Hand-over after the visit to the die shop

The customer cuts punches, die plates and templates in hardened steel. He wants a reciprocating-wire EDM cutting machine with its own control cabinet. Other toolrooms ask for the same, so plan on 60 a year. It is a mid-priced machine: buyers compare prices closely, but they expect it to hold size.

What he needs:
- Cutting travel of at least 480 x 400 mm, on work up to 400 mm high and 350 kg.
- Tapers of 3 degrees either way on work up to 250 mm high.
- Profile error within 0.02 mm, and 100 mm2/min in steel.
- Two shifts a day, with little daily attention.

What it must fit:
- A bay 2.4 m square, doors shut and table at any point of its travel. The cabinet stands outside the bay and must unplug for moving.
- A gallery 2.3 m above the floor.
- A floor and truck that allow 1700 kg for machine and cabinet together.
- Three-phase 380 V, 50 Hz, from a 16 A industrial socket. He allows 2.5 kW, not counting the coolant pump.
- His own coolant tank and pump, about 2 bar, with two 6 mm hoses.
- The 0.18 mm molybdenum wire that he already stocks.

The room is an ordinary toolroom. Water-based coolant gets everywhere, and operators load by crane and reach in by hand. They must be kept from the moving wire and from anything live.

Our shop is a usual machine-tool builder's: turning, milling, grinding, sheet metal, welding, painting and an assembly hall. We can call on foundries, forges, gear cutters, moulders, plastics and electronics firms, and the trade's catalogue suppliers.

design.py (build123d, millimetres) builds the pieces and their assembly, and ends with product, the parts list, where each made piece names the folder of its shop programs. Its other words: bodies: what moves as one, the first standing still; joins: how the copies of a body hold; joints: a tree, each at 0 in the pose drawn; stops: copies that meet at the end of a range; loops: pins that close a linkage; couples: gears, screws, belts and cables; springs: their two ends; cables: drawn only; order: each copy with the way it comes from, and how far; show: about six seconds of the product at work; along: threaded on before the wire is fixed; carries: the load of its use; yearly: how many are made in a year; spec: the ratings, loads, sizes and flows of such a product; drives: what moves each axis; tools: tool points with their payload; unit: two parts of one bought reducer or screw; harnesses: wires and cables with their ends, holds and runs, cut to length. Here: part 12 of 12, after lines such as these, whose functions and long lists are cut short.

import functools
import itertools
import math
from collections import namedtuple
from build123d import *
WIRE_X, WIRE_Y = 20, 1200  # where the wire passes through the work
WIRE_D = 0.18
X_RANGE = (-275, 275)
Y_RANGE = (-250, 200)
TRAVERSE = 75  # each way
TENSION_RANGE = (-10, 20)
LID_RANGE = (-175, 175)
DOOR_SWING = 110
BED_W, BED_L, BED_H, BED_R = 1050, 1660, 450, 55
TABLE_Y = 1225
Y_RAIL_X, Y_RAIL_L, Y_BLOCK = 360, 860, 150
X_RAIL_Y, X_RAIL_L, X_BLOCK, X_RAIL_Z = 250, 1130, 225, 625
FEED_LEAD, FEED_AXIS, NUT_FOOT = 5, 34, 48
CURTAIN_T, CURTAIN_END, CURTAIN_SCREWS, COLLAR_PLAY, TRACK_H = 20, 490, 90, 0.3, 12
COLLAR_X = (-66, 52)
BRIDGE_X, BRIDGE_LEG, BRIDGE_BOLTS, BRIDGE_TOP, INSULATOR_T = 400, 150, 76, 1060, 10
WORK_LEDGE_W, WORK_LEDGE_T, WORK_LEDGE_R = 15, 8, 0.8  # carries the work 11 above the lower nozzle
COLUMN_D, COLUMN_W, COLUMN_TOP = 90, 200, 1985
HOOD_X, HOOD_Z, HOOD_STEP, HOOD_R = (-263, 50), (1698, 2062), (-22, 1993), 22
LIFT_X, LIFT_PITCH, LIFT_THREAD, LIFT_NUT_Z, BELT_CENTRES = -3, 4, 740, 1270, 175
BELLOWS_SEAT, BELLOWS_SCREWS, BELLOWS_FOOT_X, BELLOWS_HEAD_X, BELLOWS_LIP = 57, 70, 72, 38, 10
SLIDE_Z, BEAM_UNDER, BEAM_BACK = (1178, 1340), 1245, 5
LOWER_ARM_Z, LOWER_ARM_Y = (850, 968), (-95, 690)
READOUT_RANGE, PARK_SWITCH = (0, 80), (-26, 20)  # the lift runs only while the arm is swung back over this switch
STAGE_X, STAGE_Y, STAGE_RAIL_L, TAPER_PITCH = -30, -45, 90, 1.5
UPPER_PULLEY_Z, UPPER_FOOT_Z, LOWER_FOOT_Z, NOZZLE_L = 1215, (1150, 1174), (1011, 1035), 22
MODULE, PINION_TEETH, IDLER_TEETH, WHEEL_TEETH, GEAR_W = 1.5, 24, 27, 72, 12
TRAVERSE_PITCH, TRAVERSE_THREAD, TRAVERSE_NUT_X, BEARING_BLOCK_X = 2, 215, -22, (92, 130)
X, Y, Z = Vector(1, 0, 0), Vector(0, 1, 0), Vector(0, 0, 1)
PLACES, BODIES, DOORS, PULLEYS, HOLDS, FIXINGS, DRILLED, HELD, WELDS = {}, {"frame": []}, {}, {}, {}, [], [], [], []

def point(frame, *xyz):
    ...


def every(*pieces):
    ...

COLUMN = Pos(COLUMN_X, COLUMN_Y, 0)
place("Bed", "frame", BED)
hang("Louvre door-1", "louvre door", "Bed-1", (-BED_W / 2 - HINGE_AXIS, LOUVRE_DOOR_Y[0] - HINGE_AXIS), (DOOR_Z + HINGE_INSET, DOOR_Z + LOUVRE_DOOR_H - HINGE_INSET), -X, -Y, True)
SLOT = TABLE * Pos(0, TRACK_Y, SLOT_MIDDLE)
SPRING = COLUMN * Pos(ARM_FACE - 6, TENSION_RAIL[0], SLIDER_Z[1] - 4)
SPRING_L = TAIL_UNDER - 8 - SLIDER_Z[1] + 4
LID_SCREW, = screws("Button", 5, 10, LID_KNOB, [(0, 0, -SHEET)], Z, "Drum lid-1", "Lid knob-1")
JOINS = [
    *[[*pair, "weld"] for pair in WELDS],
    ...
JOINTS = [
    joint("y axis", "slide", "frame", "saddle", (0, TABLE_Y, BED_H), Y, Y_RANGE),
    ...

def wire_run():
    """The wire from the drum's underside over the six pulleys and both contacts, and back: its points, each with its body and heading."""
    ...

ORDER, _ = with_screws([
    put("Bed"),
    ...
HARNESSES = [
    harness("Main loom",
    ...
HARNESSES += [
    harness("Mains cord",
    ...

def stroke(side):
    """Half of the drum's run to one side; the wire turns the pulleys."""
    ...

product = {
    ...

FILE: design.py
    "bodies": BODIES,
    "joins": JOINS,
    "joints": JOINTS,
    "stops": [
        *[{"joint": "tensioner", "at": end, "between": ["Tension slider-1", "Tensioner body-1"]} for end in TENSION_RANGE],
        *[{"joint": "readout arm", "at": end, "between": ["Readout arm-1", "Stop pin-1"]} for end in READOUT_RANGE],
        *[{"joint": name, "at": DOOR_SWING, "between": door.hinges[0][::-1]} for name, door in DOORS.items()],
        *[{"joint": "drum lid", "at": end, "between": [LID_SCREW, plate]} for end, plate in zip(LID_RANGE, every("Hood motor end", "Hood gear end"))],
    ],
    "loops": [{"between": ["frame", "collar"], "type": "slot", "at": tuple(SLOT.position), "axis": tuple(Z), "along": tuple(Y)}],
    "couples": [
        {"follows": "y screw", "drive": "y axis", "ratio": -360 / FEED_LEAD, "between": ["Y ball screw-1", "Y ball nut-1"], "unit": True},
        {"follows": "x screw", "drive": "x axis", "ratio": 360 / FEED_LEAD, "between": ["X ball screw-1", "X ball nut-1"], "unit": True},
        {"follows": "lift screw", "drive": "z axis", "ratio": -360 / LIFT_PITCH, "between": ["Lift screw-1", "Lift nut-1"]},
        {"follows": "lift motor", "drive": "lift screw", "between": ["Belt pulley-2", "Belt pulley-1"], "belt": "Lift belt-1"},
        {"follows": "v screw", "drive": "v axis", "ratio": -360 / TAPER_PITCH, "between": ["Taper motor screw-1", "Taper nut-1"]},
        {"follows": "u screw", "drive": "u axis", "ratio": -360 / TAPER_PITCH, "between": ["Taper motor screw-2", "Taper nut-2"]},
        {"follows": "u screw", "drive": "u axis", "ratio": -360 / TAPER_PITCH, "between": ["Taper motor screw-2", "Backlash nut-1"]},
        {"follows": "idler gears", "drive": "drum", "ratio": -PINION_TEETH / WHEEL_TEETH, "between": ["Gear wheel-1", "Drum pinion-1"]},
        {"follows": "traverse screw", "drive": "idler gears", "ratio": -IDLER_TEETH / WHEEL_TEETH, "between": ["Gear wheel-2", "Idler pinion-1"]},
        {"follows": "traverse", "drive": "traverse screw", "ratio": TRAVERSE_PITCH / 360, "between": ["Traverse nut-1", "Traverse screw-1"]},
    ],
    "springs": [
        {"copy": "Tension spring-1", "from": ["tensioner", point(SPRING, 0, 0, 0)], "to": ["arm", point(SPRING, 0, 0, SPRING_L)]},
        {"copy": "Upper bellows-1", "from": ["arm", point(COLUMN, BELLOWS_SEAT, 0, SLIDE_Z[1])], "to": ["frame", point(COLUMN, BELLOWS_SEAT, 0, COLUMN_TOP)]},
        {"copy": "Lower bellows-1", "from": ["frame", point(COLUMN, BELLOWS_SEAT, 0, LOWER_ARM_Z[1])], "to": ["arm", point(COLUMN, BELLOWS_SEAT, 0, SLIDE_Z[0])]},
        {"copy": "Back curtain-1", "from": ["table", point(SLOT, -CURTAIN_END, 0, 0)], "to": ["collar", point(SLOT, COLLAR_X[0], 0, 0)]},
        {"copy": "Front curtain-1", "from": ["collar", point(SLOT, COLLAR_X[1], 0, 0)], "to": ["table", point(SLOT, CURTAIN_END, 0, 0)]},
    ],
    "drives": [
        {"joint": "y axis", "by": ["Feed motor-1", "Feed motor shaft-1"], "rated": 4500, "peak": 9000, "speed": 16, "brake": False},
        {"joint": "x axis", "by": ["Feed motor-2", "Feed motor shaft-2"], "rated": 4500, "peak": 9000, "speed": 16, "brake": False},
        {"joint": "z axis", "by": ["Lift motor-1", "Lift motor shaft-1"], "rated": 1600, "peak": 2200, "speed": 9, "brake": False},
        {"joint": "v axis", "by": ["Taper motor-1", "Taper motor screw-1"], "rated": 120, "peak": 240, "speed": 5, "brake": False},
        {"joint": "u axis", "by": ["Taper motor-2", "Taper motor screw-2"], "rated": 120, "peak": 240, "speed": 5, "brake": False},
        {"joint": "drum", "by": ["Drum motor-1", "Drum motor shaft-1"], "rated": 2.5, "peak": 5.6, "speed": 1370 * 6, "brake": False},
    ],
    "tools": [{"on": "Work rail-1", "at": (0, TABLE_Y, BRIDGE_TOP + WORK_LEDGE_T), "payload_kg": 400}],
    "carries": [{"on": every("Work rail"), "newtons": 3920}],
    # Supply: 3 x 380 V, 2 kW, 4 A by the "Mains cord" to the main switch and the main breaker. From there the control transformer gives 220 V 1.6 A to the fan and to the
    # supplies for 24 V and 12 V (computer, monitor). The contactor switches all that moves or cuts: inverter, 48 V supply, lift relays, the pump outlet by its starter, and by the
    # motor protector (set to 1.2 A) the transformer 380 V to 73 V, 620 VA, which feeds the rectifier and the pulse board. The safety relay holds it in from the start button
    # until stop, either emergency stop, the cabinet's door or the thermal cut-out of a limiting resistor open. The emergency stop on the splash guard lies in that chain
    # by poles 35 and 36 of the Axes socket and the "Main loom".
    # The four leads to the machine are plugged into the cabinet's outlets; their sleeve plugs go on the bed's sockets, pole to pole, when the machine is set up.
    # 48 V 8 A, stepper drivers: X and Y 4.2 A, U and V 1.3 A, by poles 1 to 16 of the Axes socket and the "Main loom"; poles 17 and 18: 24 V 0.85 A for the lamp.
    # 3 x 380 V 1.1 A, inverter: drum motor; 220 V 0.6 A, reversing relays: lift motor; both by the Motors socket and "Drum and lift motors", which carry nothing else.
    # 100 V pulses, 6 A mean, pulse board: to the work rail by pole 1 of the Pulses socket, back from the two power contacts by poles 2 and 3.
    # 24 V 0.3 A: travel, door, lid, reversing and overtravel switches, by the sensor box, "Signals" and poles 19 to 30 of the Axes socket. On the pedestal, the middle switch
    # cuts the pulses and reverses the drum. The two outer ones, the guard doors and the drum lid also go to the safety relay: it makes the inverter brake at once, as on a loss
    # of mains, and takes its torque off 2 s later. Poles 31 and 32: drum button; 33 and 34: 24 V 0.45 A, oil pump; both by "Drum switches".
    # 24 V 0.65 A: readout and park switch, by poles 1 and 2 of the Supply socket; the readout gives the scales 5 V 0.1 A. By pole 3 the park switch feeds the coil
    # of Lift relay-1, so the lift is dead while the readout arm stands over the upper arm. Pole 4 earths the bed.
    "cables": [{"d": WIRE_D, "finish": "steel", "through": wire_run()}],
    "harnesses": HARNESSES,
    "order": ORDER,
    "show": [
        {"move": {"main switch": 90, "readout arm": READOUT_RANGE[1]}, "seconds": 0.7},
        {"move": {"z axis": 260}, "seconds": 1.2},
        {"move": {**stroke(1), "x axis": 180, "u axis": 15}, "seconds": 1.2},
        {"move": {**stroke(-1), "y axis": 160, "v axis": 15}, "seconds": 1.2},
        {"move": {**stroke(1), "x axis": -180, "u axis": -15}, "seconds": 1.4},
        {"move": {**stroke(-1), "y axis": -120, "v axis": -15}, "seconds": 1.2},
    ],
    "spec": {
        "grams": 1420000,
        "size": [None, None, HOOD_Z[1]],
        "volts": 380,
        "watts": 2000,
        "mates": [
            ["Bed-1", "rail bed 30", (Y_RAIL_X, WIRE_Y, BED_H), tuple(Z)],
            ["Saddle-1", "rail bed 30", (0, TABLE_Y + X_RAIL_Y, X_RAIL_Z), tuple(Z)],
            ["Nut housing-1", "nut housing 25"],
            ["Motor bracket-1", "NEMA 34 mount"],
            ["Lift bracket-1", "FK 15 mount"],
            ["Motor housing-1", "IEC 71 B5 bell"],
            ["Gear housing-1", "housing seat 6204"],
            ["Taper motor plate-1", "NEMA 17 mount"],
            ["Stop pocket-1", "22 hole"],
            ["Upper head-1", "G1/8 port"],
            ["Lower head-1", "G1/8 port"],
        ],
        "flows": [{"of": "water", "bar": 2, "in": point(elbow, 0, 0, -8), "out": point(nozzle, 0, 0, NOZZLE_L - 1), "bore": 2.5} for elbow, nozzle in zip(PLACES["Hose elbow"], PLACES["Nozzle"])],
        "work": [
            {"drive": "x screw", "by": "motor", "out": "x axis", "travel": X_RANGE[1] - X_RANGE[0], "newtons": 300, "rated": 4000},
            {"drive": "y screw", "by": "motor", "out": "y axis", "travel": Y_RANGE[1] - Y_RANGE[0], "newtons": 300, "rated": 4000},
            {"drive": "drum", "by": "motor", "out": "traverse", "travel": 2 * TRAVERSE, "newtons": 100, "rated": 2500},
        ],
    },
}
